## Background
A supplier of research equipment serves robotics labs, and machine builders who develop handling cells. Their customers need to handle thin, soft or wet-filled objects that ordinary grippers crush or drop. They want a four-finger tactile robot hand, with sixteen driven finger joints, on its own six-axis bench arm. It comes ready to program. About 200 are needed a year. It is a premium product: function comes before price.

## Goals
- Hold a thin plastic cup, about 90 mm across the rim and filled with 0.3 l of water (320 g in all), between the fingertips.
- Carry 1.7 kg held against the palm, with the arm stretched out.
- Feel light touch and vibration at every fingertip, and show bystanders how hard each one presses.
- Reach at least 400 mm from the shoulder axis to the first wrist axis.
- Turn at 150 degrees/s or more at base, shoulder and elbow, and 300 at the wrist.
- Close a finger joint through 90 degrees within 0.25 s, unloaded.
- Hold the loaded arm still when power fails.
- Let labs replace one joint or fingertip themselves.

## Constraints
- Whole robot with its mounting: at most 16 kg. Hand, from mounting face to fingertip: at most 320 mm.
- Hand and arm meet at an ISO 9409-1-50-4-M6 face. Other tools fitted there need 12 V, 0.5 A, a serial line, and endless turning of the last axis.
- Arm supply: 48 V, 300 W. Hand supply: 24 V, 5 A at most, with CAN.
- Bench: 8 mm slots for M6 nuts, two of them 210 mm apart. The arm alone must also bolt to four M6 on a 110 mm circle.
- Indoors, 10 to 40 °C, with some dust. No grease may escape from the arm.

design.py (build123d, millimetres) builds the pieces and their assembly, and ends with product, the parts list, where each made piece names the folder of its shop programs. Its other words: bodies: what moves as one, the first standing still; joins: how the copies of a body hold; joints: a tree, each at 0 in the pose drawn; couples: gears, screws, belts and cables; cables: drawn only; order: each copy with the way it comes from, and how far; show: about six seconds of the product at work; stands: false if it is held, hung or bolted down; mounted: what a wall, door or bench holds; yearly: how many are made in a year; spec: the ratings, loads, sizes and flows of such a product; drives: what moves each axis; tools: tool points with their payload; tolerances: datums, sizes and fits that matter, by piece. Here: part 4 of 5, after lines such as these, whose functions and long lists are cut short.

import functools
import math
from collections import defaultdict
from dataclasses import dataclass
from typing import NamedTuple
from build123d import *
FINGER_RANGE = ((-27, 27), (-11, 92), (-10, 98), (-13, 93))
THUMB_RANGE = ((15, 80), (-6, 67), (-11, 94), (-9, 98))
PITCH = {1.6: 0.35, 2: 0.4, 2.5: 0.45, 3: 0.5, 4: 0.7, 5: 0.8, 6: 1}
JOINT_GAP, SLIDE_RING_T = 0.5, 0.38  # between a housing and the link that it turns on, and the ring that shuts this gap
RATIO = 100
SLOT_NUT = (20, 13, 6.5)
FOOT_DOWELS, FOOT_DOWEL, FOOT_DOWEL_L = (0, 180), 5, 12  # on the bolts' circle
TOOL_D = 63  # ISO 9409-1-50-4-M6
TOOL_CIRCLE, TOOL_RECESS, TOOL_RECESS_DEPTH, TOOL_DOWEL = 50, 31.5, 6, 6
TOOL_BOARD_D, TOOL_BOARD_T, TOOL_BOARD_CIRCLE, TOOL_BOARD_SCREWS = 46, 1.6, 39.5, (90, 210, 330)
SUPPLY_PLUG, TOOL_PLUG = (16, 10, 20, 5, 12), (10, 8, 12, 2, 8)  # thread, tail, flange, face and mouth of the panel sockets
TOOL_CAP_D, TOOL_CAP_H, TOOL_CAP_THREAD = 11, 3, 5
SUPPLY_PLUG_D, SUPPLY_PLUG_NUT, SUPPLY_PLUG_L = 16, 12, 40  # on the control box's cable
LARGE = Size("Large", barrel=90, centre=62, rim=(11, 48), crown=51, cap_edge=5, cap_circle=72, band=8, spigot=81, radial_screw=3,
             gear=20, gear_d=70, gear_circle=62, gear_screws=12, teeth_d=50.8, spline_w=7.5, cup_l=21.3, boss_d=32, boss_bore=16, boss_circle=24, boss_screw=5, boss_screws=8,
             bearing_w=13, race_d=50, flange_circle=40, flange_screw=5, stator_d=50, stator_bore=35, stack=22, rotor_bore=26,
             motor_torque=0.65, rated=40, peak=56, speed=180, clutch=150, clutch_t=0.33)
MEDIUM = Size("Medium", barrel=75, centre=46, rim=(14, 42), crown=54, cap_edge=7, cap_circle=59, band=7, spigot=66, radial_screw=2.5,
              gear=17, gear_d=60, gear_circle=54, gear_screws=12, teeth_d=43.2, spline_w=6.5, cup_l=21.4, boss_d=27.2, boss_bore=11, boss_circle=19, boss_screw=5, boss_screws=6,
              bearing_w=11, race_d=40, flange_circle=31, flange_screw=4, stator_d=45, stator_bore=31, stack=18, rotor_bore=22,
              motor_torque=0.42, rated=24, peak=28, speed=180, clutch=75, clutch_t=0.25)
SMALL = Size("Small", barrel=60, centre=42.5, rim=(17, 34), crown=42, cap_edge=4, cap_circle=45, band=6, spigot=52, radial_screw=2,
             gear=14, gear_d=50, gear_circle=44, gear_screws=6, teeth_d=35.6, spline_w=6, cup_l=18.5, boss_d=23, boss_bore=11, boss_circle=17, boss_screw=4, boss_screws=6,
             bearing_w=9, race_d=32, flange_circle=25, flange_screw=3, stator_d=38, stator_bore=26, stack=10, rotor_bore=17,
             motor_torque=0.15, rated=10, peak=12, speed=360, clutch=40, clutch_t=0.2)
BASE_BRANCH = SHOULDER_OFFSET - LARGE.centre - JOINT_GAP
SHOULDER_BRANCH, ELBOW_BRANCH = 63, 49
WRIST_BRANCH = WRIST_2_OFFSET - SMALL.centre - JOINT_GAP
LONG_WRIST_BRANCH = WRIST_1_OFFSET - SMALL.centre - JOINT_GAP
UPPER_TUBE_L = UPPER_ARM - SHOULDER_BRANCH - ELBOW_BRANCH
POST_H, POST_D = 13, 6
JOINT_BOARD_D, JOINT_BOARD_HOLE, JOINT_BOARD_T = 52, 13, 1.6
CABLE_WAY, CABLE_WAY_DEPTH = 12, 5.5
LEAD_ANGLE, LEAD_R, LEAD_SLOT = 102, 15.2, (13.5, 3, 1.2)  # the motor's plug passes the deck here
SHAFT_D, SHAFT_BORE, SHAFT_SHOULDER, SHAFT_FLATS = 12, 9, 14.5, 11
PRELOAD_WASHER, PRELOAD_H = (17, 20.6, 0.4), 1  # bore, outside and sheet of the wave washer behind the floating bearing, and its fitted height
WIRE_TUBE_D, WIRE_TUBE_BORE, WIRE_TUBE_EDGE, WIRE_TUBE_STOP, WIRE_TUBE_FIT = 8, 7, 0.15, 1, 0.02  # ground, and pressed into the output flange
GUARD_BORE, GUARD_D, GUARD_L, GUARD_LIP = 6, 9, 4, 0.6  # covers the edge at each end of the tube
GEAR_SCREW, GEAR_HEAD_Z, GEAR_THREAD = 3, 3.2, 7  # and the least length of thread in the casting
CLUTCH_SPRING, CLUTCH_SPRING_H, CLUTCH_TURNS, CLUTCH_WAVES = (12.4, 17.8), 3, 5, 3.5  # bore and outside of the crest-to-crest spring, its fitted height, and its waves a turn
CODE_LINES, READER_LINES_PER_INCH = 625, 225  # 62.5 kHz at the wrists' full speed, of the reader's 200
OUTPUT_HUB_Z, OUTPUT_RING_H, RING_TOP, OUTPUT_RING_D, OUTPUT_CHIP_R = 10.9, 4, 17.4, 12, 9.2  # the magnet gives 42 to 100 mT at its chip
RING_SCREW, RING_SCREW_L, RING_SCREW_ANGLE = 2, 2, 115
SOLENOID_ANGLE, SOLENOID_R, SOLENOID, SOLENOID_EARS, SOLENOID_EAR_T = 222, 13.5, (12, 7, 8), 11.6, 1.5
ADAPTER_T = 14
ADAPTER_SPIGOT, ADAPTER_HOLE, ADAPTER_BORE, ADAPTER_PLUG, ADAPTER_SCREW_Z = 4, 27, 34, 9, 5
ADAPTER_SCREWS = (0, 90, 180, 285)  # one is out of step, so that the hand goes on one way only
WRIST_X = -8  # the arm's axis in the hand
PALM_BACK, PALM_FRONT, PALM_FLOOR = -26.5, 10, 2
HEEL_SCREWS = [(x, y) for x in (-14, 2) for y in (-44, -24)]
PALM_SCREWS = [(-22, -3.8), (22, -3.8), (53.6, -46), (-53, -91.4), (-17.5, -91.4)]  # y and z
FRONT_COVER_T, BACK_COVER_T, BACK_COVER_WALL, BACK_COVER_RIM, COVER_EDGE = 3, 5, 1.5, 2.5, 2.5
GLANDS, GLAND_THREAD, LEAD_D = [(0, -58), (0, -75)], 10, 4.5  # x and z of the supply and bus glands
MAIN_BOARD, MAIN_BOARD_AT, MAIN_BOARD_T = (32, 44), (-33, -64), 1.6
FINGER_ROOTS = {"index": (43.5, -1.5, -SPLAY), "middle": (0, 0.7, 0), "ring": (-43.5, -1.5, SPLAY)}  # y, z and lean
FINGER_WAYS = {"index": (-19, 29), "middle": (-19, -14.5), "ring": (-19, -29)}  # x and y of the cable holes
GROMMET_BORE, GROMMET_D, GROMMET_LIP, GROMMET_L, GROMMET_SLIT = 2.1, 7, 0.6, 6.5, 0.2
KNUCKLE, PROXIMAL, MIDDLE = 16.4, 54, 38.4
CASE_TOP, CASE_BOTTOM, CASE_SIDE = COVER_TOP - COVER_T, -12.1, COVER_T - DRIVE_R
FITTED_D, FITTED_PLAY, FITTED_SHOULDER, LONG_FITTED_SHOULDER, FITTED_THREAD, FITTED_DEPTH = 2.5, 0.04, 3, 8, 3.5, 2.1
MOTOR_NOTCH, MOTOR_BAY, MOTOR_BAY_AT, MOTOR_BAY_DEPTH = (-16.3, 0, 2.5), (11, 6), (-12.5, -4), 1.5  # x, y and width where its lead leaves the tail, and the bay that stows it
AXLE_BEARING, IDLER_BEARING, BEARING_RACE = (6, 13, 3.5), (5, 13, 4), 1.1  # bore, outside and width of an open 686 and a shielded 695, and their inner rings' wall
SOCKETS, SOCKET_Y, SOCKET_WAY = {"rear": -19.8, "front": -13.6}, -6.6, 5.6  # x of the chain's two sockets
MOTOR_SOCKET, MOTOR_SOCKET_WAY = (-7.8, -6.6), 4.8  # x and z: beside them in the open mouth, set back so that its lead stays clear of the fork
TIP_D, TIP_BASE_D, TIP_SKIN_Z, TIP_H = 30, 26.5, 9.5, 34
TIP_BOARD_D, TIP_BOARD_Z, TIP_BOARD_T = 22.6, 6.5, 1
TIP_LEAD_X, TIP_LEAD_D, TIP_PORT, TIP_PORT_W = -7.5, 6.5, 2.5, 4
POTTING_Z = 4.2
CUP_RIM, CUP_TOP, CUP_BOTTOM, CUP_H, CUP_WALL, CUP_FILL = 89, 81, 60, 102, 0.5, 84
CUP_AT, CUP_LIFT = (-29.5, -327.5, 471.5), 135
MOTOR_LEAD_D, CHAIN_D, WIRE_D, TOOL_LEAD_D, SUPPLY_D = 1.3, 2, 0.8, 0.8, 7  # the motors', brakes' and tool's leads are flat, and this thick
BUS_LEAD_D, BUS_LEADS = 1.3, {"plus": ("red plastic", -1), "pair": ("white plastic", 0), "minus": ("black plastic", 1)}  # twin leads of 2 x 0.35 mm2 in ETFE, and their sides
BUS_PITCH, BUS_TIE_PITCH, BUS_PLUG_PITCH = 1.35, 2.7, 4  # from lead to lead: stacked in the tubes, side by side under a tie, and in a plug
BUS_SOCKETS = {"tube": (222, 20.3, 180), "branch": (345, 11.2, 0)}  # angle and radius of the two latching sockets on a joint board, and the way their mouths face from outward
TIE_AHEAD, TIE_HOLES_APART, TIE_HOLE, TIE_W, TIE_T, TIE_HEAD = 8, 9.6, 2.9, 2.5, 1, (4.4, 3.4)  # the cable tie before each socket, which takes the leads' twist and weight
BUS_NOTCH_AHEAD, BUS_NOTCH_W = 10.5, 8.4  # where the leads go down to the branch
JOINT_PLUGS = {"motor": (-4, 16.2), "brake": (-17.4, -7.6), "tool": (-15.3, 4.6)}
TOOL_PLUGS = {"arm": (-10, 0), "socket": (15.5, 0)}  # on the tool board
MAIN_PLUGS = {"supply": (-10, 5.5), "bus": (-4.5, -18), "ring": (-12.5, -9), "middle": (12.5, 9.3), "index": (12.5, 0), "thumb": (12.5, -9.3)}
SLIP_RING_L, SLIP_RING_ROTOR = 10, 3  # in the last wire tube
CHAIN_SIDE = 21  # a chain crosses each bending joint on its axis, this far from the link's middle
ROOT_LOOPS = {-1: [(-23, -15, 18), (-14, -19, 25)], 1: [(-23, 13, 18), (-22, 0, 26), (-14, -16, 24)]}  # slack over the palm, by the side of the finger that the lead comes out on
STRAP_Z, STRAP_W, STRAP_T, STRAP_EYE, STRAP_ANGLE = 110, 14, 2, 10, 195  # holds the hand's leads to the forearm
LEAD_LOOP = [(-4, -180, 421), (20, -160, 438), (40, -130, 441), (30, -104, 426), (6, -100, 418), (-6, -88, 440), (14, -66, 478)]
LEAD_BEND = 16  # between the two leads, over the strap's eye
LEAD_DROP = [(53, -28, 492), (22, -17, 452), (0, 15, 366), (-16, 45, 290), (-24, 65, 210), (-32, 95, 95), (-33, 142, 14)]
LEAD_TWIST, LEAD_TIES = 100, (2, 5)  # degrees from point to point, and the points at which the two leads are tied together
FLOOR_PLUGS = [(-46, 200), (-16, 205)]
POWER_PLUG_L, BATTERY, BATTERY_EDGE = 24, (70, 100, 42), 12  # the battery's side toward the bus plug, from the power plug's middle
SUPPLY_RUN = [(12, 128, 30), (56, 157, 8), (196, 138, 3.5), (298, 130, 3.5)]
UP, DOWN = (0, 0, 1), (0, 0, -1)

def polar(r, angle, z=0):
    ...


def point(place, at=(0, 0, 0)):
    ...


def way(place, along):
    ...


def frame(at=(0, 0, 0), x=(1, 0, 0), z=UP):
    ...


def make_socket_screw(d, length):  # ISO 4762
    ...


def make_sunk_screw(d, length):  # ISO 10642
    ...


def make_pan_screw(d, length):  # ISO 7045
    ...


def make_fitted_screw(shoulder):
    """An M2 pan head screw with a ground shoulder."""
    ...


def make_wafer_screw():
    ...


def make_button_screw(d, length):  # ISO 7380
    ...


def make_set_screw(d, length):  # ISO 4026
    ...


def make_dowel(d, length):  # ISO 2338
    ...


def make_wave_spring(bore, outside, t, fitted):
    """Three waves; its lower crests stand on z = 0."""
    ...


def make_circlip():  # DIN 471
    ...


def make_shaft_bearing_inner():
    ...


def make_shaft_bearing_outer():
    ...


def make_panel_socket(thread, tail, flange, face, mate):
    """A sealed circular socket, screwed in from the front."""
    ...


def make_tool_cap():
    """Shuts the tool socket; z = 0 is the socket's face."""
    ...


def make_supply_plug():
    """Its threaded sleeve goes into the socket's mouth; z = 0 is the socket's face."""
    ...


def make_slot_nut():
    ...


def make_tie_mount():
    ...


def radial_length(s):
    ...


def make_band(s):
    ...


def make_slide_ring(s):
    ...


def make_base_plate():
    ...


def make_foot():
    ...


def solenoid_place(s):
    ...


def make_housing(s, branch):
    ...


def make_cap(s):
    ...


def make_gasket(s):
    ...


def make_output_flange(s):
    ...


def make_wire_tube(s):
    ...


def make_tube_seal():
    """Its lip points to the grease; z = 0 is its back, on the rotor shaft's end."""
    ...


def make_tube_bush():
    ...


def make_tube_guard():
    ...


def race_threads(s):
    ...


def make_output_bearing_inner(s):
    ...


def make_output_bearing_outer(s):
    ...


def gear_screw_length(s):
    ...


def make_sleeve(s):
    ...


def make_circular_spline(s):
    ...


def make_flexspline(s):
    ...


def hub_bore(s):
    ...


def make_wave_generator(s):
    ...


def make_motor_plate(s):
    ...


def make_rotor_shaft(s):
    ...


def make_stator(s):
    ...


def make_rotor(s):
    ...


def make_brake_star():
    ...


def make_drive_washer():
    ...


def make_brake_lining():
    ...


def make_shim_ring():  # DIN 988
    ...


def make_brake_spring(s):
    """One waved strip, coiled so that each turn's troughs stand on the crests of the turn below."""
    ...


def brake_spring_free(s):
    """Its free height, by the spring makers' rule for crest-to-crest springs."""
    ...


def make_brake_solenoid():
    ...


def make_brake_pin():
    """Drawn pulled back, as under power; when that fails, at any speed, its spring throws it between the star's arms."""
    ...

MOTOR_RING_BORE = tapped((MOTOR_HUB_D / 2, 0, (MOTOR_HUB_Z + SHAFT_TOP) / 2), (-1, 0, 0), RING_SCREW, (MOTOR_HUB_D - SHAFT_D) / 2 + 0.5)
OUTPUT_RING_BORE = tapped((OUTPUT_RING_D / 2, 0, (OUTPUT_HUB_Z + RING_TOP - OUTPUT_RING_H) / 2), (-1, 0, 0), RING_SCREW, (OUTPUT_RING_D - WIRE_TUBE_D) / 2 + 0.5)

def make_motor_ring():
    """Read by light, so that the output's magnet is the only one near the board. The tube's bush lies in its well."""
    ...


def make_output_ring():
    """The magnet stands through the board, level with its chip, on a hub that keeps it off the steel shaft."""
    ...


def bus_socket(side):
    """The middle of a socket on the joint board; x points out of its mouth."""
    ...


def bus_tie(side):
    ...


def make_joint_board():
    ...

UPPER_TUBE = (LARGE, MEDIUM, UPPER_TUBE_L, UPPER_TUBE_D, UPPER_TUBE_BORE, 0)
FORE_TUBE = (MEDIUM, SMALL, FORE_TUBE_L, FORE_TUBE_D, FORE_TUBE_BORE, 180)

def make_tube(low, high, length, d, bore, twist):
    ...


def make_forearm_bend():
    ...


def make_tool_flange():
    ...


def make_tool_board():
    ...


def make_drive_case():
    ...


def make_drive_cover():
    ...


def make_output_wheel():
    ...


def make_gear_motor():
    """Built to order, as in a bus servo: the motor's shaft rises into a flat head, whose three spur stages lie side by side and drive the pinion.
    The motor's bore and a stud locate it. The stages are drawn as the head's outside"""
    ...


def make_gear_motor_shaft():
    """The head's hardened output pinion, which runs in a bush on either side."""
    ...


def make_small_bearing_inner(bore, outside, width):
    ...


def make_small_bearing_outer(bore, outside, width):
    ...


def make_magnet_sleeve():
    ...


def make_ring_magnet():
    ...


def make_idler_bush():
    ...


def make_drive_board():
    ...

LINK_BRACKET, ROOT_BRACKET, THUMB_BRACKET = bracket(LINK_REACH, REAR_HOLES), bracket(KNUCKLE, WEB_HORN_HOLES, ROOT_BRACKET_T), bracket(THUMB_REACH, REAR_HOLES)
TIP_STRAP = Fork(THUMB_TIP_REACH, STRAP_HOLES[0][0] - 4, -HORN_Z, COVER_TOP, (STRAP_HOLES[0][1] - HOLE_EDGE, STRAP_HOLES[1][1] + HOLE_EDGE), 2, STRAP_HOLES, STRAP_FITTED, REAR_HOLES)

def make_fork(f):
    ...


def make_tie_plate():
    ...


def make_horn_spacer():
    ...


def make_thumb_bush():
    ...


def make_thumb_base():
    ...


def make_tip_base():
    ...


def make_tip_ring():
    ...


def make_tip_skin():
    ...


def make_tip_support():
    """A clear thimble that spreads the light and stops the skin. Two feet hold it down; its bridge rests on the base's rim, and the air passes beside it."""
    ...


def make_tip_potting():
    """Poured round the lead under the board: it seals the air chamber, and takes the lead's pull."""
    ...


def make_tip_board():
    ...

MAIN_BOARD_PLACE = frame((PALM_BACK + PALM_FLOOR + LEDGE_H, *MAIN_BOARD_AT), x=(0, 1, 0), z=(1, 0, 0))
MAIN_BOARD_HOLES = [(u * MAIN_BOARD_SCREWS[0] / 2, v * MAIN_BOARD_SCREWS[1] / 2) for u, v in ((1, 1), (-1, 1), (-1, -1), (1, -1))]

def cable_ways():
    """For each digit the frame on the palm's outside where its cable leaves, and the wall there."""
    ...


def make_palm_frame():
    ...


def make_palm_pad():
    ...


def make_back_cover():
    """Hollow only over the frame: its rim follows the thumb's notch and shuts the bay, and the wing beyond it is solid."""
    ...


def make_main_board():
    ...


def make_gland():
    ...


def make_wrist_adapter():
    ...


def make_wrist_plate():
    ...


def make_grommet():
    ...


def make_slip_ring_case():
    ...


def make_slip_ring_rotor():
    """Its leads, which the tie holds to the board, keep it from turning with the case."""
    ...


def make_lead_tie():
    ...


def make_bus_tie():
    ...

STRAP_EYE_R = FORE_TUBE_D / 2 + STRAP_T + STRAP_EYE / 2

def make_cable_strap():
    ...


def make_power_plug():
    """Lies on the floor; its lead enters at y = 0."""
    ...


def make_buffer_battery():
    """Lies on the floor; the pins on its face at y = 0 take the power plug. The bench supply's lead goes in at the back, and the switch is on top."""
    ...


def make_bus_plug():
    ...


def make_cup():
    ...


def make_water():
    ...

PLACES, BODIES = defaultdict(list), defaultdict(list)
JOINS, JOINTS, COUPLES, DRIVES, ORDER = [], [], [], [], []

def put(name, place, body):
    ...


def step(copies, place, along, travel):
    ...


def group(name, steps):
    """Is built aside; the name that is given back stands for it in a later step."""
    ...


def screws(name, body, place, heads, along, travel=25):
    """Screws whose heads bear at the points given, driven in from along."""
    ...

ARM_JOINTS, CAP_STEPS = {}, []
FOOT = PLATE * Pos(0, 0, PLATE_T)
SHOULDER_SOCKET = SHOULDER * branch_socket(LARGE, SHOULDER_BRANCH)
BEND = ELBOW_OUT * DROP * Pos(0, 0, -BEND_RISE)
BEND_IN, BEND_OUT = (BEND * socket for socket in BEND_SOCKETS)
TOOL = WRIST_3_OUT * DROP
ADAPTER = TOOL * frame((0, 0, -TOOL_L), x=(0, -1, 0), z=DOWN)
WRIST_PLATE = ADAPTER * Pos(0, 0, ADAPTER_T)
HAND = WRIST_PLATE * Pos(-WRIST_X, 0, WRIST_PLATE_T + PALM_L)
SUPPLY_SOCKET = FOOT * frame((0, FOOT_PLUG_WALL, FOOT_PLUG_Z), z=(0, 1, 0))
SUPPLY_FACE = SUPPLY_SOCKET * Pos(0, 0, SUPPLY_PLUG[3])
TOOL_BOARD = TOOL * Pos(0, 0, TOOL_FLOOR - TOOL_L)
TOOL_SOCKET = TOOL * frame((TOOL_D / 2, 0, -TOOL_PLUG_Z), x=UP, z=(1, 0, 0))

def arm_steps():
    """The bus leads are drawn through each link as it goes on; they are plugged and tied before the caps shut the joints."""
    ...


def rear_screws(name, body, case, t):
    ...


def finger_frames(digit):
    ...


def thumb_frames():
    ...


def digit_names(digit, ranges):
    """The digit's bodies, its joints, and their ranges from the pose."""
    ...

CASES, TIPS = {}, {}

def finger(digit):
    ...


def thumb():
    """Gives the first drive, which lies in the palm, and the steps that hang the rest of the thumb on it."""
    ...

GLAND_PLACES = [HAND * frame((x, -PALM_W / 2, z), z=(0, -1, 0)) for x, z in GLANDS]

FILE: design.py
def hand_steps():
    front, back = (1, 0, 0), (-1, 0, 0)
    steps = [{"put": [put("Palm frame", HAND, "palm")]}, step([put("Cable gland", place, "palm") for place in GLAND_PLACES], HAND, (0, -1, 0), 10),
             step(put("Main board", HAND * MAIN_BOARD_PLACE, "palm"), HAND, front, 36),
             screws("Small screw M2x6", "palm", HAND * MAIN_BOARD_PLACE, [(u, v, MAIN_BOARD_T) for u, v in MAIN_BOARD_HOLES], UP, 36)]
    for place, _ in cable_ways().values():
        grommet = put("Grommet", HAND * place, "palm")
        JOINS.append([grommet, "Palm frame-1", "press"])
        steps.append(step(grommet, HAND * place, UP, 5))
    fingers = {digit: finger(digit) for digit in FINGER_ROOTS}
    first, rest = thumb()
    steps += first
    for digit in ("ring", "middle", "index"):
        steps += [step(fingers[digit], CASES[digit][0], UP, 34), rear_screws("Small screw M2x6", "palm", CASES[digit][0], PALM_FLOOR)]
    for name, x, along in (("Palm pad", PALM_FRONT + FRONT_COVER_T, front), ("Back cover", PALM_BACK - BACK_COVER_T, back)):
        steps += [step(put(name, HAND, "palm"), HAND, along, 5), screws(f"{name} screw", "palm", HAND, [(x, y, z) for y, z in PALM_SCREWS], along, 12)]
    steps += [*rest, step(put("Wrist plate", WRIST_PLATE, "palm"), HAND, DOWN, 5),
              screws("Heel screw", "palm", WRIST_PLATE, [(x - WRIST_X, y, 0.15) for x, y in HEEL_SCREWS], DOWN, 18)]
    return [step(group("hand", steps), HAND, UP, 14),
            *[screws("Wrist screw", "palm", ADAPTER, [polar(TOOL_D / 2 - 0.15, a, ADAPTER_T - ADAPTER_SCREW_Z)], polar(1, a), 24) for a in ADAPTER_SCREWS]]


STRAP = BEND_OUT * Rot(0, 0, STRAP_ANGLE) * Pos(0, 0, STRAP_Z)


def lead_station(n):
    """A frame on the hanging leads: they run along its x, and lie side by side along its y."""
    run = (Vector(LEAD_DROP[min(n + 1, len(LEAD_DROP) - 1)]) - Vector(LEAD_DROP[max(n - 1, 0)])).normalized()
    return frame(LEAD_DROP[n], x=run, z=run.cross(Vector(polar(1, n * LEAD_TWIST))))


def last_steps():
    """The leads' strap, ties and plugs, the buffer battery, and the cup, which sticks between three soft fingertips."""
    world, place = Location(), Pos(CUP_AT)
    strap, cup, water = put("Cable strap", STRAP, "forearm"), put("Cup", place, "cup"), put("Water", place, "cup")
    plugs = [put(name, Pos(*at), "base") for name, at in zip(("Power plug", "Bus plug"), FLOOR_PLUGS)]
    battery = put("Buffer battery", Pos(*FLOOR_PLUGS[0]) * Pos(0, POWER_PLUG_L, 0), "base")
    JOINS.extend([[strap, "Forearm tube-1", "tie"], [water, cup, "rests"], [battery, plugs[0], "press"]])
    JOINTS.append({"name": "cup", "type": "slide", "on": "palm", "moves": "cup", "at": CUP_AT, "axis": UP, "range": [0, CUP_LIFT], "loose": True, "holds_by": [cup, "Thumb skin-1"]})
    ties = [put("Lead tie", lead_station(n), "base") for n in LEAD_TIES]
    return [{"put": [strap, *ties], "in_place": "tied"}, step(plugs, world, UP, 20), step(battery, world, (0, 1, 0), 12), step(cup, world, UP, CUP_LIFT), step(water, world, UP, CUP_H)]


BODIES["base"] = []
MAIN_STEPS = arm_steps() + hand_steps() + last_steps()
ORDER += MAIN_STEPS


# ================================================================ cables
# Supply rails, and what hangs on them:
#   48 V 7 A, from the control box (not drawn; it fuses this rail, burns what the motors feed back, and its two-channel stop brakes the motors and then
#     cuts it), by the supply plug and the arm's bus to the six joint boards. The bus is three twin leads: plus, minus and RS-485. Their crimped contacts
#     pass the wire tubes, and then snap into a keyed, latching six-way plug (6.5 A a contact, two for each pole). A tie holds them before every plug.
#     Each joint board: a three-phase bridge with current amplifiers for its motor (motor lead, 6.5 A at most), a 12 V output for its brake solenoid
#     (brake lead), an optical chip for the motor's ring and a magnetic one for the output's, and RS-485 with surge diodes at both sockets. It steps 48 V down to 12 (0.2 A), and that to 3.3.
#     The output's magnet, good to 0.9 degrees, only tells which motor turn of 3.6 degrees the joint is in. At the start each joint moves until the
#     index of its motor's code ring passes the reader, by 3.6 degrees at most.
#   48 V 0.5 A, from the last joint board through its fuse, with the bus's pair, by the slip ring to the tool board, where the bus ends behind surge diodes.
#   12 V 0.5 A, from the tool board's own converter and resettable fuse to the tool socket, with an RS-485 port of its own behind surge diodes: a tool can't
#     reach the arm's bus or a joint's supply. This hand doesn't use the socket, and it is capped. The flange has no force sensor
#   24 V 5 A, from a bench supply behind the same stop (not drawn), by the buffer battery, the power plug and lead to the main board's fuse; CAN by the bus lead.
#     The battery takes over when the supply fails or is stopped. It gives 15 to 21.6 V, and below 22 V the main board lets the fingers hold but not move.
#     Both leads hang outside the arm, so with this hand the program keeps the arm within what their loop allows.
#   12 V 5 A, from the main board's converter, through a 2 A fuse for each digit, with a serial line by that digit's chain to four drive boards and the tip
#     board. A chain is five leads with keyed 2 A plugs, from socket to socket; the last is potted into the fingertip. All sixteen motors take 4 A at
#     rated torque; when one stalls at 1 A, the controller holds the others back, to 1.5 A a chain and 5 A in all. A clamp diode takes what braking motors feed back.
#     Each drive board: an H-bridge for its gear motor (plugged lead), and a chip that reads the ring magnet.
#     Each tip board: barometer, accelerometer and colour LEDs.
# The boards carry the sockets; their small plugs are drawn as the cables' ends
CABLES = []


def on(body, place, at, along=None):
    return [body, point(place, at), *([way(place, along)] if along else [])]


def cable(d, stations, finish="black rubber"):
    CABLES.append({"d": d, "finish": finish, "through": stations})


def back(stations):
    """The same way, walked from its other end."""
    return [[body, at, *([tuple(-v for v in along[0])] if along else [])] for body, at, *along in reversed(stations)]


def from_bus_socket(name, socket, side):
    """Out of a plug on a joint's board, and under its tie."""
    s, case, _, body, _ = ARM_JOINTS[name]
    place = case * Pos(0, 0, s.board_z + JOINT_BOARD_T) * bus_socket(socket)
    return place, [on(body, place, (1.5, side * BUS_PLUG_PITCH, 1), (1, 0, 0)), on(body, place, (TIE_AHEAD, side * BUS_TIE_PITCH, BUS_LEAD_D / 2), (1, 0, 0))]


def down_the_tube(name, side):
    """From a joint's board through the wire tube, and out of the output flange."""
    s, _, out, case_body, out_body = ARM_JOINTS[name]
    (place, start), lane, axis, mouth = from_bus_socket(name, "tube", side), side * BUS_PITCH, BUS_SOCKETS["tube"][1], RING_TOP + GUARD_LIP - POST_H - JOINT_BOARD_T
    return [*start, on(case_body, place, (axis - 3.4, lane, mouth + 1.8), (1, 0, 0)), on(case_body, place, (axis + 1.2, lane, mouth - 2.8), DOWN),
            *[on(out_body, out, (0, lane, z), DOWN) for z in (10, -JOINT_GAP - s.plug + 1)]]


def down_the_branch(name, side):
    """From a joint's board down beside the motor, and into the branch."""
    s, case, _, body, _ = ARM_JOINTS[name]
    (place, start), y, way_x = from_bus_socket(name, "branch", side), side * BUS_TIE_PITCH, s.way_x + CABLE_WAY_DEPTH / 2
    return [*start, on(body, place, (BUS_NOTCH_AHEAD, y, BUS_LEAD_D / 2), (1, 0, 0)), on(body, place, (BUS_NOTCH_AHEAD + 4.2 + (s.r - SMALL.r) / 2, y, -3.6), DOWN),
            on(body, case, (way_x, y, s.deck_z - 1), DOWN), on(body, case, (way_x, y, s.centre + 9), DOWN), on(body, case, (way_x + 8, y, s.centre + 1), (1, 0, 0))]


def bus_lead(finish, side):
    lane = side * BUS_PITCH
    tube, branch = (functools.partial(run, side=side) for run in (down_the_tube, down_the_branch))
    for stations in ([on("base", SUPPLY_SOCKET, (lane, 0, -SUPPLY_PLUG[1]), DOWN), on("base", FOOT, (lane, 15, 28)), on("base", FOOT, (lane, 0, 58), UP), *back(tube("base turn"))],
                     branch("base turn")[:-1] + back(tube("shoulder lift")),
                     [*branch("shoulder lift"), on("upper arm", SHOULDER_SOCKET, (lane, 8, UPPER_TUBE_L / 2), UP), *back(branch("elbow"))],
                     [*tube("elbow"), on("forearm", BEND, (16, lane, 16), (1, 0, -1)), on("forearm", BEND_OUT, (0, lane, 0), UP), *back(branch("wrist 1"))],
                     tube("wrist 1") + back(branch("wrist 2")),
                     tube("wrist 2") + back(branch("wrist 3")[:-1])):
        cable(BUS_LEAD_D, stations, finish)


def tool_cables():
    """To the slip ring, on from it with a loop that lets the tool flange be plugged before it goes on, and from the tool board to the socket."""
    s, case, out, case_body, out_body = ARM_JOINTS["wrist 3"]
    board, (x, y), mouth, angle = case * Pos(0, 0, s.board_z + JOINT_BOARD_T), JOINT_PLUGS["tool"], s.deck_z + RING_TOP, BUS_SOCKETS["tube"][0]
    tie, top, (arm_x, _), socket = board * bus_tie("tube"), TOOL_BOARD * Pos(0, 0, TOOL_BOARD_T), TOOL_PLUGS["arm"], TOOL_PLUGS["socket"]
    cable(TOOL_LEAD_D, [on(case_body, case, (0, 0, mouth + 0.5), UP), on(case_body, case, polar(2.5, angle, mouth + 3), polar(1, angle)), on(case_body, tie, (0, 0, 0.8), (-1, 0, 0)),
                        on(case_body, tie, (-5.5, 5, 3), (0, 1, 0)), on(case_body, board, (x, y - 4.5, 1.5), (0, 1, 0)), on(case_body, board, (x, y - 1, 0.9), (0, 1, 0))])
    loop = [on(out_body, top, polar(18, a, z)) for a, z in ((90, 16), (30, 16), (330, 16), (270, 14), (210, 9))]
    cable(TOOL_LEAD_D, [on(out_body, out, (0, 0, mouth - SLIP_RING_L), DOWN), on(out_body, TOOL, (0, 0, -s.plug - 1), DOWN), *loop, on(out_body, top, (arm_x - 1.5, 0, 0.9), (1, 0, 0))])
    cable(TOOL_LEAD_D, [on(out_body, top, (*socket, 4), UP), on(out_body, TOOL_SOCKET, (0, 0, -TOOL_PLUG[1]), UP)])


def arm_cables():
    cable(SUPPLY_D, [on("base", SUPPLY_FACE, (0, 0, SUPPLY_PLUG_L), UP), *[["base", at] for at in SUPPLY_RUN]])
    for lead in BUS_LEADS.values():
        bus_lead(*lead)
    tool_cables()
    for s, case, _, body, _ in ARM_JOINTS.values():
        deck, slot, (x, y), (brake_x, brake_y) = case * Pos(0, 0, s.deck_z), polar(LEAD_R, LEAD_ANGLE)[:2], JOINT_PLUGS["motor"], JOINT_PLUGS["brake"]
        cable(MOTOR_LEAD_D, [on(body, case, (*slot, s.winding_z - 1), UP), on(body, deck, (*slot, -0.5), UP), on(body, deck, (x, y + 4, 3.8), (0, 1, 0)),
                             on(body, deck, (x, y + 8.2, 7.9), UP), on(body, deck, (x, y + 4, POST_H - 1), (0, -1, 0))], "red plastic")
        cable(WIRE_D, [on(body, case * solenoid_place(s), (SOLENOID[0] / 2 - 3, -SOLENOID[1] / 2, 5.5), (0, -1, 0)), on(body, deck, (brake_x - 5.5, brake_y, 8.8), UP),
                       on(body, deck, (brake_x - 1.8, brake_y, POST_H - 1), (1, 0, 0))], "red plastic")


def plugged(body, case, socket):
    """Out of one of a finger drive's sockets."""
    return on(body, case, (SOCKETS[socket], SOCKET_Y, CASE_BOTTOM + 1.2), DOWN)


def to_the_tip(digit, body):
    tip = TIPS[digit]
    return [on(body, tip, (-TIP_BASE_D / 2 - 2, 0, 1.2), (1, 0, 0)), on(body, tip, (TIP_LEAD_X - 3, 0, 1.2), (1, 0, 0)),
            *[on(body, tip, (TIP_LEAD_X, 0, z), UP) for z in (POTTING_Z, TIP_BOARD_Z)]]


CHASE_X = PALM_BACK - 0.2
TO_DRIVE = {"ring": [(-2, -44, -55), (-8, -46, -41)], "middle": [(-2, -23, -46), (-10, -15, -35)],
            "index": [(-1, -25, -52), (-5, -20, -39), (-18, -2, -36.5), (CHASE_X, 12, -37), (CHASE_X, 31, -37), (-21.5, 36.5, -34)],
            "thumb": [(2, -22, -62), (5, -21, -41), (7, -8, -31), (8.2, 5, -29.5), (8.3, 8.9, -23), (8.2, 10.2, -16.5), (6, 13.6, -13.5)]}
TO_WAY = {"ring": [(-19, -42, -33), (-19, -31, -30)], "middle": [(-19, -10.5, -29.5), (-19, -14.5, -24)],
          "index": [(-23, 33.5, -32.5), (CHASE_X, 29, -30.5), (CHASE_X, 28, -19), (-22, 28.4, -13)],
          "thumb": [(-1, 19, -12.5), (-18, 24, -12.5), (CHASE_X, 24, -18), (CHASE_X, 24.5, -29), (CHASE_X, 32, -34.5), (-21, 40, -38)]}


def palm_cables(digit):
    """From the main board to the digit's first drive; gives the start of the next cable, out through the bush."""
    case, (place, _) = CASES[digit][0], cable_ways()[digit]
    arrives, leaves = ("rear", "front") if digit == "thumb" else ("front", "rear")
    plug = on("palm", HAND * MAIN_BOARD_PLACE, (*MAIN_PLUGS[digit], MAIN_BOARD_T + 6), UP)
    cable(CHAIN_D, [plug, *[on("palm", HAND, at) for at in TO_DRIVE[digit]], *back([plugged("palm", case, arrives)])])
    return [plugged("palm", case, leaves), *[on("palm", HAND, at) for at in TO_WAY[digit]], *[on("palm", HAND * place, (0, 0, z), UP) for z in (-GROMMET_L - 0.5, 1.5)]]


def finger_cables(digit):
    """The first lead is free for 70 mm or more, of which the root's widest swing takes 54; the others keep their lengths as the finger bends."""
    a, b, c, d = finger_frames(digit)
    root, proximal, middle, distal = digit_names(digit, FINGER_RANGE)[0]
    cases, side, loop = CASES[digit], -CHAIN_SIDE, ROOT_LOOPS[1 if FINGER_WAYS[digit][1] > FINGER_ROOTS[digit][0] else -1]
    cable(CHAIN_D, [*palm_cables(digit), *[on(root, a, at) for at in loop], on(root, a, (0, side, KNUCKLE)), *back([plugged(proximal, cases[1], "front")])])
    cable(CHAIN_D, [plugged(proximal, cases[1], "rear"), on(proximal, b, (0, side + 1.5, PROXIMAL / 2)), *back([plugged(proximal, cases[2], "rear")])])
    cable(CHAIN_D, [plugged(proximal, cases[2], "front"), on(middle, c, (0, side, 0)), *back([plugged(middle, cases[3], "rear")])])
    cable(CHAIN_D, [plugged(middle, cases[3], "front"), on(distal, d, (0, side, 0)), on(distal, d, (-16, -13, 9)), *to_the_tip(digit, distal)])


def thumb_cables():
    a, b, c, d = thumb_frames()
    root, proximal, middle, distal = digit_names("thumb", THUMB_RANGE)[0]
    cases, side = CASES["thumb"], CHAIN_SIDE
    cable(CHAIN_D, [*palm_cables("thumb"), on(root, a, (-26, -8, 6)), on(root, a, (-35, 12, 5)), *back([plugged(root, cases[1], "front")])])
    cable(CHAIN_D, [plugged(root, cases[1], "rear"), on(root, a, (-41, 27, 9)), on(root, a, (-48, 28, 19)), on(root, a, (-40, 25, 34)), on(middle, c, (0, side, 0)), *back([plugged(middle, cases[2], "front")])])
    cable(CHAIN_D, [plugged(middle, cases[2], "rear"), on(middle, c, (-3, side - 1.5, 34)), on(distal, d, (0, side, 0)), *back([plugged(distal, cases[3], "front")])])
    cable(CHAIN_D, [plugged(distal, cases[3], "rear"), on(distal, d, (-15, 14, 22)), *to_the_tip("thumb", distal)])


def motor_lead(case, body):
    """From the motor's tail round the bay in the case's bottom, and up the open mouth; it is plugged from below, with the board in place."""
    (x, y, _), (socket_x, socket_z), low = MOTOR_NOTCH, MOTOR_SOCKET, CASE_BOTTOM + MOTOR_BAY_DEPTH / 2
    cable(WIRE_D, [on(body, case, (x, y, low), (0, -1, 0)), on(body, case, (*MOTOR_BAY_AT, low), (1, 0, 0)), on(body, case, (socket_x, SOCKET_Y, socket_z - 1.5), UP)], "red plastic")


def hand_cables():
    for digit in FINGER_ROOTS:
        finger_cables(digit)
    thumb_cables()
    for case, body in zip(PLACES["Drive case"], (body for k in range(16) for body, members in BODIES.items() if f"Drive case-{k + 1}" in members)):
        motor_lead(case, body)
    world = Location()
    for k, (name, gland, (x, y)) in enumerate(zip(("supply", "bus"), GLAND_PLACES, FLOOR_PLUGS)):
        side = LEAD_D / 2 * (1, -1)[k]
        loop = [on("palm", Pos(at), (0, 0, side)) for at in LEAD_LOOP]
        eye, bend = STRAP * Pos(STRAP_EYE_R, -LEAD_BEND, STRAP_W / 2), LEAD_BEND + side
        over = [on("forearm", eye, at, along) for at, along in (((0, -bend, 0), UP), ((0, 0, bend), (0, 1, 0)), ((0, bend, 0), DOWN), ((0, bend, -STRAP_W - 2), DOWN))]
        drop = [on("forearm" if n < 2 else "base", lead_station(n), (0, side, 0), (1, 0, 0) if n in LEAD_TIES else None) for n in range(len(LEAD_DROP))]
        cable(LEAD_D, [on("palm", HAND * MAIN_BOARD_PLACE, (*MAIN_PLUGS[name], MAIN_BOARD_T + 6), UP), on("palm", gland, (0, 0, -7), UP), on("palm", gland, (0, 0, 15), UP),
                       *loop, *over, *drop, on("base", world, (x, y, 4), (0, 1, 0))])


arm_cables()
hand_cables()


def copies(name, piece):
    return [place * piece for place in PLACES[name]]


if __name__ == "__main__":
    skin = make_tip_skin()
    assembly = Compound(children=[
        *copies("Base plate", make_base_plate()),  # Base plate
        *copies("Foot", make_foot()),  # Foot
        *copies("Base housing", make_housing(LARGE, BASE_BRANCH)),  # Base housing
        *copies("Shoulder housing", make_housing(LARGE, SHOULDER_BRANCH)),  # Shoulder housing
        *copies("Elbow housing", make_housing(MEDIUM, ELBOW_BRANCH)),  # Elbow housing
        *copies("Wrist housing", make_housing(SMALL, WRIST_BRANCH)),  # Wrist housing
        *copies("Long wrist housing", make_housing(SMALL, LONG_WRIST_BRANCH)),  # Long wrist housing
        *copies("Forearm bend", make_forearm_bend()),  # Forearm bend
        *copies("Upper arm tube", make_tube(*UPPER_TUBE)),  # Upper arm tube
        *copies("Forearm tube", make_tube(*FORE_TUBE)),  # Forearm tube
        *copies("Tool flange", make_tool_flange()),  # Tool flange
        *copies("Tool board", make_tool_board()),  # Tool board
        *copies("Large cap", make_cap(LARGE)),  # Large cap
        *copies("Large gasket", make_gasket(LARGE)),  # Large gasket
        *copies("Large band", make_band(LARGE)),  # Large band
        *copies("Large slide ring", make_slide_ring(LARGE)),  # Large slide ring
        *copies("Large brake spring", make_brake_spring(LARGE)),  # Large brake spring
        *copies("Large output flange", make_output_flange(LARGE)),  # Large output flange
        *copies("Large wire tube", make_wire_tube(LARGE)),  # Large wire tube
        *copies("Large sleeve", make_sleeve(LARGE)),  # Large sleeve
        *copies("Large motor plate", make_motor_plate(LARGE)),  # Large motor plate
        *copies("Large rotor shaft", make_rotor_shaft(LARGE)),  # Large rotor shaft
        *copies("Large stator", make_stator(LARGE)),  # Large stator
        *copies("Large rotor", make_rotor(LARGE)),  # Large rotor
        *copies("Large circular spline", make_circular_spline(LARGE)),  # Large circular spline
        *copies("Large flexspline", make_flexspline(LARGE)),  # Large flexspline
        *copies("Large wave generator", make_wave_generator(LARGE)),  # Large wave generator
        *copies("Large output bearing inner ring", make_output_bearing_inner(LARGE)),  # Large output bearing inner ring
        *copies("Large output bearing outer ring", make_output_bearing_outer(LARGE)),  # Large output bearing outer ring
        *copies("Large gear screw", make_socket_screw(GEAR_SCREW, gear_screw_length(LARGE))),  # Large gear screw
        *copies("Coupling screw M3", make_sunk_screw(LARGE.radial_screw, radial_length(LARGE))),  # Coupling screw M3
        *copies("Medium cap", make_cap(MEDIUM)),  # Medium cap
        *copies("Medium gasket", make_gasket(MEDIUM)),  # Medium gasket
        *copies("Medium band", make_band(MEDIUM)),  # Medium band
        *copies("Medium slide ring", make_slide_ring(MEDIUM)),  # Medium slide ring
        *copies("Medium brake spring", make_brake_spring(MEDIUM)),  # Medium brake spring
        *copies("Medium output flange", make_output_flange(MEDIUM)),  # Medium output flange
        *copies("Medium wire tube", make_wire_tube(MEDIUM)),  # Medium wire tube
        *copies("Medium sleeve", make_sleeve(MEDIUM)),  # Medium sleeve
        *copies("Medium motor plate", make_motor_plate(MEDIUM)),  # Medium motor plate
        *copies("Medium rotor shaft", make_rotor_shaft(MEDIUM)),  # Medium rotor shaft
        *copies("Medium stator", make_stator(MEDIUM)),  # Medium stator
        *copies("Medium rotor", make_rotor(MEDIUM)),  # Medium rotor
        *copies("Medium circular spline", make_circular_spline(MEDIUM)),  # Medium circular spline
        *copies("Medium flexspline", make_flexspline(MEDIUM)),  # Medium flexspline
        *copies("Medium wave generator", make_wave_generator(MEDIUM)),  # Medium wave generator
        *copies("Medium output bearing inner ring", make_output_bearing_inner(MEDIUM)),  # Medium output bearing inner ring
        *copies("Medium output bearing outer ring", make_output_bearing_outer(MEDIUM)),  # Medium output bearing outer ring
        *copies("Medium gear screw", make_socket_screw(GEAR_SCREW, gear_screw_length(MEDIUM))),  # Medium gear screw
        *copies("Coupling screw M2.5", make_sunk_screw(MEDIUM.radial_screw, radial_length(MEDIUM))),  # Coupling screw M2.5
        *copies("Small cap", make_cap(SMALL)),  # Small cap
        *copies("Small gasket", make_gasket(SMALL)),  # Small gasket
        *copies("Small band", make_band(SMALL)),  # Small band
        *copies("Small slide ring", make_slide_ring(SMALL)),  # Small slide ring
        *copies("Small brake spring", make_brake_spring(SMALL)),  # Small brake spring
        *copies("Small output flange", make_output_flange(SMALL)),  # Small output flange
        *copies("Small wire tube", make_wire_tube(SMALL)),  # Small wire tube
        *copies("Small sleeve", make_sleeve(SMALL)),  # Small sleeve
        *copies("Small motor plate", make_motor_plate(SMALL)),  # Small motor plate
        *copies("Small rotor shaft", make_rotor_shaft(SMALL)),  # Small rotor shaft
        *copies("Small stator", make_stator(SMALL)),  # Small stator
        *copies("Small rotor", make_rotor(SMALL)),  # Small rotor
        *copies("Small circular spline", make_circular_spline(SMALL)),  # Small circular spline
        *copies("Small flexspline", make_flexspline(SMALL)),  # Small flexspline
        *copies("Small wave generator", make_wave_generator(SMALL)),  # Small wave generator
        *copies("Small output bearing inner ring", make_output_bearing_inner(SMALL)),  # Small output bearing inner ring
        *copies("Small output bearing outer ring", make_output_bearing_outer(SMALL)),  # Small output bearing outer ring
        *copies("Small gear screw", make_socket_screw(GEAR_SCREW, gear_screw_length(SMALL))),  # Small gear screw
        *copies("Coupling screw M2", make_sunk_screw(SMALL.radial_screw, radial_length(SMALL))),  # Coupling screw M2
        *copies("Brake star", make_brake_star()),  # Brake star
        *copies("Drive washer", make_drive_washer()),  # Drive washer
        *copies("Brake lining", make_brake_lining()),  # Brake lining
        *copies("Shim ring", make_shim_ring()),  # Shim ring
        *copies("Circlip", make_circlip()),  # Circlip
        *copies("Preload washer", make_wave_spring(*PRELOAD_WASHER, PRELOAD_H)),  # Preload washer
        *copies("Tube seal", make_tube_seal()),  # Tube seal
        *copies("Tube bush", make_tube_bush()),  # Tube bush
        *copies("Tube guard", make_tube_guard()),  # Tube guard
        *copies("Bus tie", make_bus_tie()),  # Bus tie
        *copies("Ring set screw", make_set_screw(RING_SCREW, RING_SCREW_L)),  # Ring set screw
        *copies("Joint board", make_joint_board()),  # Joint board
        *copies("Shaft bearing inner ring", make_shaft_bearing_inner()),  # Shaft bearing inner ring
        *copies("Shaft bearing outer ring", make_shaft_bearing_outer()),  # Shaft bearing outer ring
        *copies("Brake solenoid", make_brake_solenoid()),  # Brake solenoid
        *copies("Brake pin", make_brake_pin()),  # Brake pin
        *copies("Motor encoder ring", make_motor_ring()),  # Motor encoder ring
        *copies("Output encoder ring", make_output_ring()),  # Output encoder ring
        *copies("Supply socket", make_panel_socket(*SUPPLY_PLUG)),  # Supply socket
        *copies("Supply plug", make_supply_plug()),  # Supply plug
        *copies("Tool socket", make_panel_socket(*TOOL_PLUG)),  # Tool socket
        *copies("Tool socket cap", make_tool_cap()),  # Tool socket cap
        *copies("Cable tie mount", make_tie_mount()),  # Cable tie mount
        *copies("Dowel", make_dowel(TOOL_DOWEL, 10)),  # Dowel
        *copies("Foot dowel", make_dowel(FOOT_DOWEL, FOOT_DOWEL_L)),  # Foot dowel
        *copies("Slot nut", make_slot_nut()),  # Slot nut
        *copies("Table screw", make_socket_screw(6, 12)),  # Table screw
        *copies("Tie mount screw", make_button_screw(6, 10)),  # Tie mount screw
        *copies("Foot screw", make_socket_screw(6, 25)),  # Foot screw
        *copies("Adapter screw", make_socket_screw(6, 16)),  # Adapter screw
        *copies("Race screw M5", make_socket_screw(5, 12)),  # Race screw M5
        *copies("Race screw M4", make_socket_screw(4, 12)),  # Race screw M4
        *copies("Race screw M3", make_socket_screw(3, 10)),  # Race screw M3
        *copies("Board screw", make_socket_screw(2.5, 6)),  # Board screw
        *copies("Cap screw", make_socket_screw(2.5, 8)),  # Cap screw
        *copies("Wrist adapter", make_wrist_adapter()),  # Wrist adapter
        *copies("Wrist plate", make_wrist_plate()),  # Wrist plate
        *copies("Palm frame", make_palm_frame()),  # Palm frame
        *copies("Palm pad", make_palm_pad()),  # Palm pad
        *copies("Back cover", make_back_cover()),  # Back cover
        *copies("Main board", make_main_board()),  # Main board
        *copies("Drive case", make_drive_case()),  # Drive case
        *copies("Drive cover", make_drive_cover()),  # Drive cover
        *copies("Output wheel", make_output_wheel()),  # Output wheel
        *copies("Magnet sleeve", make_magnet_sleeve()),  # Magnet sleeve
        *copies("Idler bush", make_idler_bush()),  # Idler bush
        *copies("Drive board", make_drive_board()),  # Drive board
        *copies("Root bracket", make_fork(ROOT_BRACKET)),  # Root bracket
        *copies("Link bracket", make_fork(LINK_BRACKET)),  # Link bracket
        *copies("Thumb bracket", make_fork(THUMB_BRACKET)),  # Thumb bracket
        *copies("Tip strap", make_fork(TIP_STRAP)),  # Tip strap
        *copies("Tie plate", make_tie_plate()),  # Tie plate
        *copies("Thumb base", make_thumb_base()),  # Thumb base
        *copies("Horn spacer", make_horn_spacer()),  # Horn spacer
        *copies("Tip base", make_tip_base()),  # Tip base
        *copies("Tip ring", make_tip_ring()),  # Tip ring
        *copies("Tip support", make_tip_support()),  # Tip support
        *copies("Tip board", make_tip_board()),  # Tip board
        *copies("Tip potting", make_tip_potting()),  # Tip potting
        *copies("Index skin", skin),  # Index skin
        *copies("Middle skin", skin),  # Middle skin
        *copies("Ring skin", skin),  # Ring skin
        *copies("Thumb skin", skin),  # Thumb skin
        *copies("Gear motor", make_gear_motor()),  # Gear motor
        *copies("Gear motor shaft", make_gear_motor_shaft()),  # Gear motor shaft
        *copies("Axle bearing inner ring", make_small_bearing_inner(*AXLE_BEARING)),  # Axle bearing inner ring
        *copies("Axle bearing outer ring", make_small_bearing_outer(*AXLE_BEARING)),  # Axle bearing outer ring
        *copies("Idler bearing inner ring", make_small_bearing_inner(*IDLER_BEARING)),  # Idler bearing inner ring
        *copies("Idler bearing outer ring", make_small_bearing_outer(*IDLER_BEARING)),  # Idler bearing outer ring
        *copies("Thumb bush", make_thumb_bush()),  # Thumb bush
        *copies("Drive board screw", make_wafer_screw()),  # Drive board screw
        *copies("Ring magnet", make_ring_magnet()),  # Ring magnet
        *copies("Cable gland", make_gland()),  # Cable gland
        *copies("Small screw M2x5", make_pan_screw(2, 5)),  # Small screw M2x5
        *copies("Small screw M2x6", make_pan_screw(2, 6)),  # Small screw M2x6
        *copies("Small screw M2x8", make_pan_screw(2, 8)),  # Small screw M2x8
        *copies("Small screw M2x10", make_pan_screw(2, 10)),  # Small screw M2x10
        *copies("Fitted screw", make_fitted_screw(FITTED_SHOULDER)),  # Fitted screw
        *copies("Long fitted screw", make_fitted_screw(LONG_FITTED_SHOULDER)),  # Long fitted screw
        *copies("Idler screw", make_button_screw(3, 8)),  # Idler screw
        *copies("Set screw", make_set_screw(2.5, 3)),  # Set screw

        *copies("Support screw", make_socket_screw(1.6, 8)),  # Support screw
        *copies("Palm pad screw", make_sunk_screw(2.5, 8)),  # Palm pad screw
        *copies("Back cover screw", make_sunk_screw(2.5, 10)),  # Back cover screw
        *copies("Heel screw", make_sunk_screw(4, 12)),  # Heel screw
        *copies("Wrist screw", make_sunk_screw(4, 20)),  # Wrist screw
        *copies("Slip ring case", make_slip_ring_case()),  # Slip ring case
        *copies("Slip ring rotor", make_slip_ring_rotor()),  # Slip ring rotor
        *copies("Cable strap", make_cable_strap()),  # Cable strap
        *copies("Lead tie", make_lead_tie()),  # Lead tie
        *copies("Power plug", make_power_plug()),  # Power plug
        *copies("Buffer battery", make_buffer_battery()),  # Buffer battery
        *copies("Bus plug", make_bus_plug()),  # Bus plug
        *copies("Cup", make_cup()),  # Cup
        *copies("Water", make_water()),  # Water
        *copies("Grommet", make_grommet()),  # Grommet
    ])


# ================================================================ the product
def made(folder, material, finish, **more):
    return {"folder": folder, "material": material, "finish": finish, **more}


def bought(name, material, finish, grams, **more):
    return {"bought": name, "material": material, "finish": finish, "grams": grams, **more}


def bright(screw):
    return {"bought": screw, "finish": "stainless steel"}


def female(d, start, end):
    return {"male": False, "d": d, "pitch": PITCH[d], "from": start, "to": end}


def hub_thread(bore, shaft):
    return female(bore.thread[0], bore.at, (shaft / 2, 0, bore.at[2]))


def male(d, pitch, length):
    return {"male": True, "d": d, "pitch": pitch, "from": (0, 0, 0), "to": (0, 0, -length)}


def fitted_screw(shoulder, grams):
    thread = {**male(2, PITCH[2], shoulder + FITTED_THREAD), "from": (0, 0, -shoulder)}
    return bought(f"pan head shoulder screw {FITTED_D} x {shoulder}, M2", "stainless steel", "stainless steel", grams, threads=[thread])


AL, HARD_AL, SHEET, CAST = "aluminium 6061-T6", "aluminium 7075-T6", "aluminium 5052-H32", "aluminium A356"
STEEL, GEAR_STEEL, STAINLESS, ACETAL = "steel C45", "alloy steel 42CrMo4", "stainless steel 304", "acetal (POM)"
GREY, BLUE, BLACK = "#4b4d50 paint", "#72a6d2 plastic", "black anodised"
GLOW = {"index": "#c8f060", "middle": "#58f0e8", "ring": "#4090ff", "thumb": "#ff6670"}
JOINT_UNITS = {  # grams of stator, rotor, circular spline, flexspline, wave generator and the bearing's rings; the motor's watts
    LARGE: (190, 64, 104, 30, 88, 160, 140, 200), MEDIUM: (130, 47, 63, 23, 48, 90, 92, 130), SMALL: (60, 19, 45, 16, 30, 48, 55, 95)}


def joint_pieces(s):
    size, key = s.name, s.name.lower()
    stator, rotor, spline, cup, generator, inner, outer, watts = JOINT_UNITS[s]
    motor = f"frameless brushless motor {s.stator_d} x {s.stack}, 48 V {watts} W, {s.motor_torque} N m"
    reducer = f"strain wave gear set, size {s.gear}{', high-torque type' if s is SMALL else ''}, {RATIO}:1, {s.rated} N m, rim {s.gear_d} with {s.gear_screws} holes on {s.gear_circle}"
    bearing = f"sealed crossed roller bearing for strain wave size {s.gear}, {s.gear_d} x {s.bearing_w}"
    return {
        f"{size} cap": made(f"{key}_cap", "ABS", BLUE),
        f"{size} gasket": made(f"{key}_gasket", "foam", "black rubber"),  # closed-cell EPDM, sticky on one side
        f"{size} slide ring": made(f"{key}_slide_ring", ACETAL, "white plastic"),
        f"{size} brake spring": bought(f"crest-to-crest wave spring {CLUTCH_SPRING[0]} x {CLUTCH_SPRING[1]}, {CLUTCH_TURNS} turns {s.clutch_t} thick, {s.clutch} N at {CLUTCH_SPRING_H}, free {brake_spring_free(s):.1f}",
                                       "spring steel", "steel", round(5 * s.clutch_t, 1), flexible=True),
        f"{size} band": made(f"{key}_band", "rubber NBR", "black rubber"),
        f"{size} output flange": made(f"{key}_output_flange", HARD_AL, "aluminium"),
        f"{size} wire tube": made(f"{key}_wire_tube", STAINLESS, "stainless steel"),
        f"{size} sleeve": made(f"{key}_sleeve", AL, "aluminium"),
        f"{size} motor plate": made(f"{key}_motor_plate", AL, "aluminium"),
        f"{size} rotor shaft": made(f"{key}_rotor_shaft", STEEL, "steel"),
        f"{size} stator": bought(motor, "steel", "copper", stator),
        f"{size} rotor": bought(motor, "steel", "steel", rotor),
        f"{size} circular spline": bought(reducer, "steel", "steel", spline),
        f"{size} flexspline": bought(reducer, "steel", "steel", cup),
        f"{size} wave generator": bought(reducer, "steel", "steel", generator, threads=[hub_thread(hub_bore(s), SHAFT_D)]),
        f"{size} output bearing inner ring": bought(bearing, "steel", "steel", inner, threads=[female(*thread) for thread in race_threads(s)]),
        f"{size} output bearing outer ring": bought(bearing, "steel", "steel", outer),
        f"{size} gear screw": {"bought": f"ISO4762 M{GEAR_SCREW}x{gear_screw_length(s)}"},
        f"Coupling screw M{s.radial_screw}": {"bought": f"ISO10642 M{s.radial_screw}x{radial_length(s)}"},
    }


GEAR_MOTOR = "DC gear motor, coreless 12 x 17 with a flat offset spur gearhead and a pinion of 12 teeth, 12 V, 82.4:1, 318 rpm, 0.07 N m at 0.25 A, stall 0.28 N m at 1 A"
SHAFT_BEARING = "sealed ball bearing 6801-2RS 12 x 21 x 5"
UPPER_BEARING, LOWER_BEARING = "open ball bearing 686, 6 x 13 x 3.5", "shielded ball bearing 695ZZ 5 x 13 x 4"
SLIP_RING_NAME = "capsule slip ring 7 mm, 8 circuits, 48 V 1 A"
SOLENOID_NAME = "brake solenoid 12 V 1.5 W with sprung, hardened 3 mm pin"
PIECES = {
    "Base plate": made("base_plate", AL, "aluminium"),
    "Foot": made("foot", AL, "aluminium"),
    "Base housing": made("base_housing", CAST, GREY),
    "Shoulder housing": made("shoulder_housing", CAST, GREY),
    "Elbow housing": made("elbow_housing", CAST, GREY),
    "Wrist housing": made("wrist_housing", CAST, GREY),
    "Long wrist housing": made("long_wrist_housing", CAST, GREY),
    "Forearm bend": made("forearm_bend", CAST, GREY),
    "Upper arm tube": made("upper_arm_tube", AL, "aluminium"),
    "Forearm tube": made("forearm_tube", AL, "aluminium"),
    "Tool flange": made("tool_flange", AL, "aluminium"),
    "Tool board": made("tool_board", "FR4", "green"),
    **joint_pieces(LARGE), **joint_pieces(MEDIUM), **joint_pieces(SMALL),
    "Brake star": made("brake_star", STAINLESS, "stainless steel"),
    "Drive washer": made("drive_washer", STAINLESS, "stainless steel"),
    "Brake lining": bought("friction washer 12.2 x 18 x 0.5, resin-bonded, friction 0.35", "phenolic laminate", "brown plastic", 0.12),
    "Shim ring": bought("shim ring DIN 988 12 x 18 x 0.5", "steel", "steel", 0.55),
    "Circlip": bought("external circlip DIN 471 12 x 1", "spring steel", "blackened steel", 0.5, flexible=True),
    "Preload washer": bought("wave spring washer 17 x 20.6 x 0.4 for a bore of 21, 70 N at 1, free 1.5", "spring steel", "steel", 0.35, flexible=True),  # more than the wave generator's thrust of 56 N
    "Tube seal": bought("shaft sealing ring 8 x 12 x 3, FKM", "rubber FKM", "black rubber", 0.5),
    "Tube bush": bought("flanged plain bush 8 x 9 x 5.5, dry-running polymer for 4 m/s", "PTFE", "black plastic", 0.2),
    "Tube guard": bought("flanged cable sleeve 6 x 7", "TPE", "black rubber", 0.1),
    "Bus tie": bought("cable tie 2.5 x 100", "PA6", "white plastic", 0.15),
    "Ring set screw": {"bought": f"ISO4026 M{RING_SCREW}x{RING_SCREW_L}"},
    "Joint board": made("joint_board", "FR4", "green"),
    "Shaft bearing inner ring": bought(SHAFT_BEARING, "steel", "steel", 2.3),
    "Shaft bearing outer ring": bought(SHAFT_BEARING, "steel", "steel", 3.7),
    "Brake solenoid": bought(SOLENOID_NAME, "steel", "zinc steel", 4),
    "Brake pin": bought(SOLENOID_NAME, "steel", "steel", 0.6),
    "Motor encoder ring": bought(f"reflective optical code ring 25, {CODE_LINES} lines and an index, on a hub with bore 12", "aluminium", "aluminium", 1.4, threads=[hub_thread(MOTOR_RING_BORE, SHAFT_D)]),
    "Output encoder ring": bought("encoder ring magnet 12 x 8 x 4, N42, magnetised across, on an aluminium hub", "steel", "nickel", 2.4, threads=[hub_thread(OUTPUT_RING_BORE, WIRE_TUBE_D)]),
    "Supply socket": bought("M12 hybrid panel socket, 48 V 12 A and data, M16 x 1.5", "brass", "nickel", 22,
                            threads=[male(16, 1.5, 10), {"male": False, "d": 12, "pitch": 1, "from": (0, 0, SUPPLY_PLUG[3]), "to": (0, 0, SUPPLY_PLUG[3] - 7)}]),
    "Supply plug": bought("M12 hybrid cable plug, keyed, 48 V 12 A and data", "TPU", "black plastic", 14, threads=[male(12, 1, 6)]),
    "Tool socket": bought("M8 panel socket, 4 poles, 30 V 3 A, M10 x 0.75", "brass", "nickel", 5,
                          threads=[male(10, 0.75, 8), {"male": False, "d": 8, "pitch": 1, "from": (0, 0, TOOL_PLUG[3]), "to": (0, 0, TOOL_PLUG[3] - 7)}]),
    "Tool socket cap": bought("sealing cap for an M8 socket", "PA6", "black plastic", 0.5, threads=[male(8, 1, TOOL_CAP_THREAD)]),
    "Slip ring case": bought(SLIP_RING_NAME, "PA6", "black plastic", 0.6),
    "Slip ring rotor": bought(SLIP_RING_NAME, "PA6", "black plastic", 0.3),
    "Cable tie mount": bought("cable tie mount for M6", "PA6", "white plastic", 2),
    "Dowel": {"bought": "ISO2338 6x10"},
    "Foot dowel": {"bought": f"ISO2338 {FOOT_DOWEL}x{FOOT_DOWEL_L}"},
    "Slot nut": bought("slot nut M6 for slot 8", "steel", "zinc steel", 9, threads=[female(6, (0, 0, SLOT_NUT[2]), (0, 0, 0))]),
    "Table screw": bright("ISO4762 M6x12"),
    "Tie mount screw": bright("ISO7380 M6x10"),
    "Foot screw": bright("ISO4762 M6x25"),
    "Adapter screw": {"bought": "ISO4762 M6x16"},
    "Race screw M5": {"bought": "ISO4762 M5x12"},
    "Race screw M4": {"bought": "ISO4762 M4x12"},
    "Race screw M3": {"bought": "ISO4762 M3x10"},
    "Board screw": {"bought": "ISO4762 M2.5x6"},
    "Cap screw": bright("ISO4762 M2.5x8"),

    "Wrist adapter": made("wrist_adapter", AL, BLACK),
    "Wrist plate": made("wrist_plate", AL, BLACK),
    "Palm frame": made("palm_frame", AL, BLACK),
    "Palm pad": made("palm_pad", "PA12", "black plastic"),
    "Back cover": made("back_cover", "PA12", "black plastic"),
    "Main board": made("main_board", "FR4", "green"),
    "Drive case": made("drive_case", AL, BLACK),
    "Drive cover": made("drive_cover", SHEET, BLACK),
    "Output wheel": made("output_wheel", GEAR_STEEL, "blackened steel"),
    "Magnet sleeve": made("magnet_sleeve", HARD_AL, "aluminium"),
    "Idler bush": made("idler_bush", HARD_AL, BLACK),
    "Drive board": made("drive_board", "FR4", "green"),
    "Root bracket": made("root_bracket", SHEET, BLACK),
    "Link bracket": made("link_bracket", SHEET, BLACK),
    "Thumb bracket": made("thumb_bracket", SHEET, BLACK),
    "Tip strap": made("tip_strap", SHEET, BLACK),
    "Tie plate": made("tie_plate", SHEET, BLACK),
    "Thumb base": made("thumb_base", SHEET, BLACK),
    "Horn spacer": made("horn_spacer", AL, BLACK),
    "Tip base": made("tip_base", AL, BLACK),
    "Tip ring": made("tip_ring", AL, BLACK),
    "Tip support": made("tip_support", "PC", "clear"),
    "Tip board": made("tip_board", "FR4", "white plastic"),
    **{f"{digit.title()} skin": made("tip_skin", "silicone", f"{colour} plastic") for digit, colour in GLOW.items()},
    "Tip potting": bought("silicone potting compound, 0.1 ml", "silicone", "black rubber", 0.1),
    "Gear motor": bought(GEAR_MOTOR, "steel", "steel", 11),
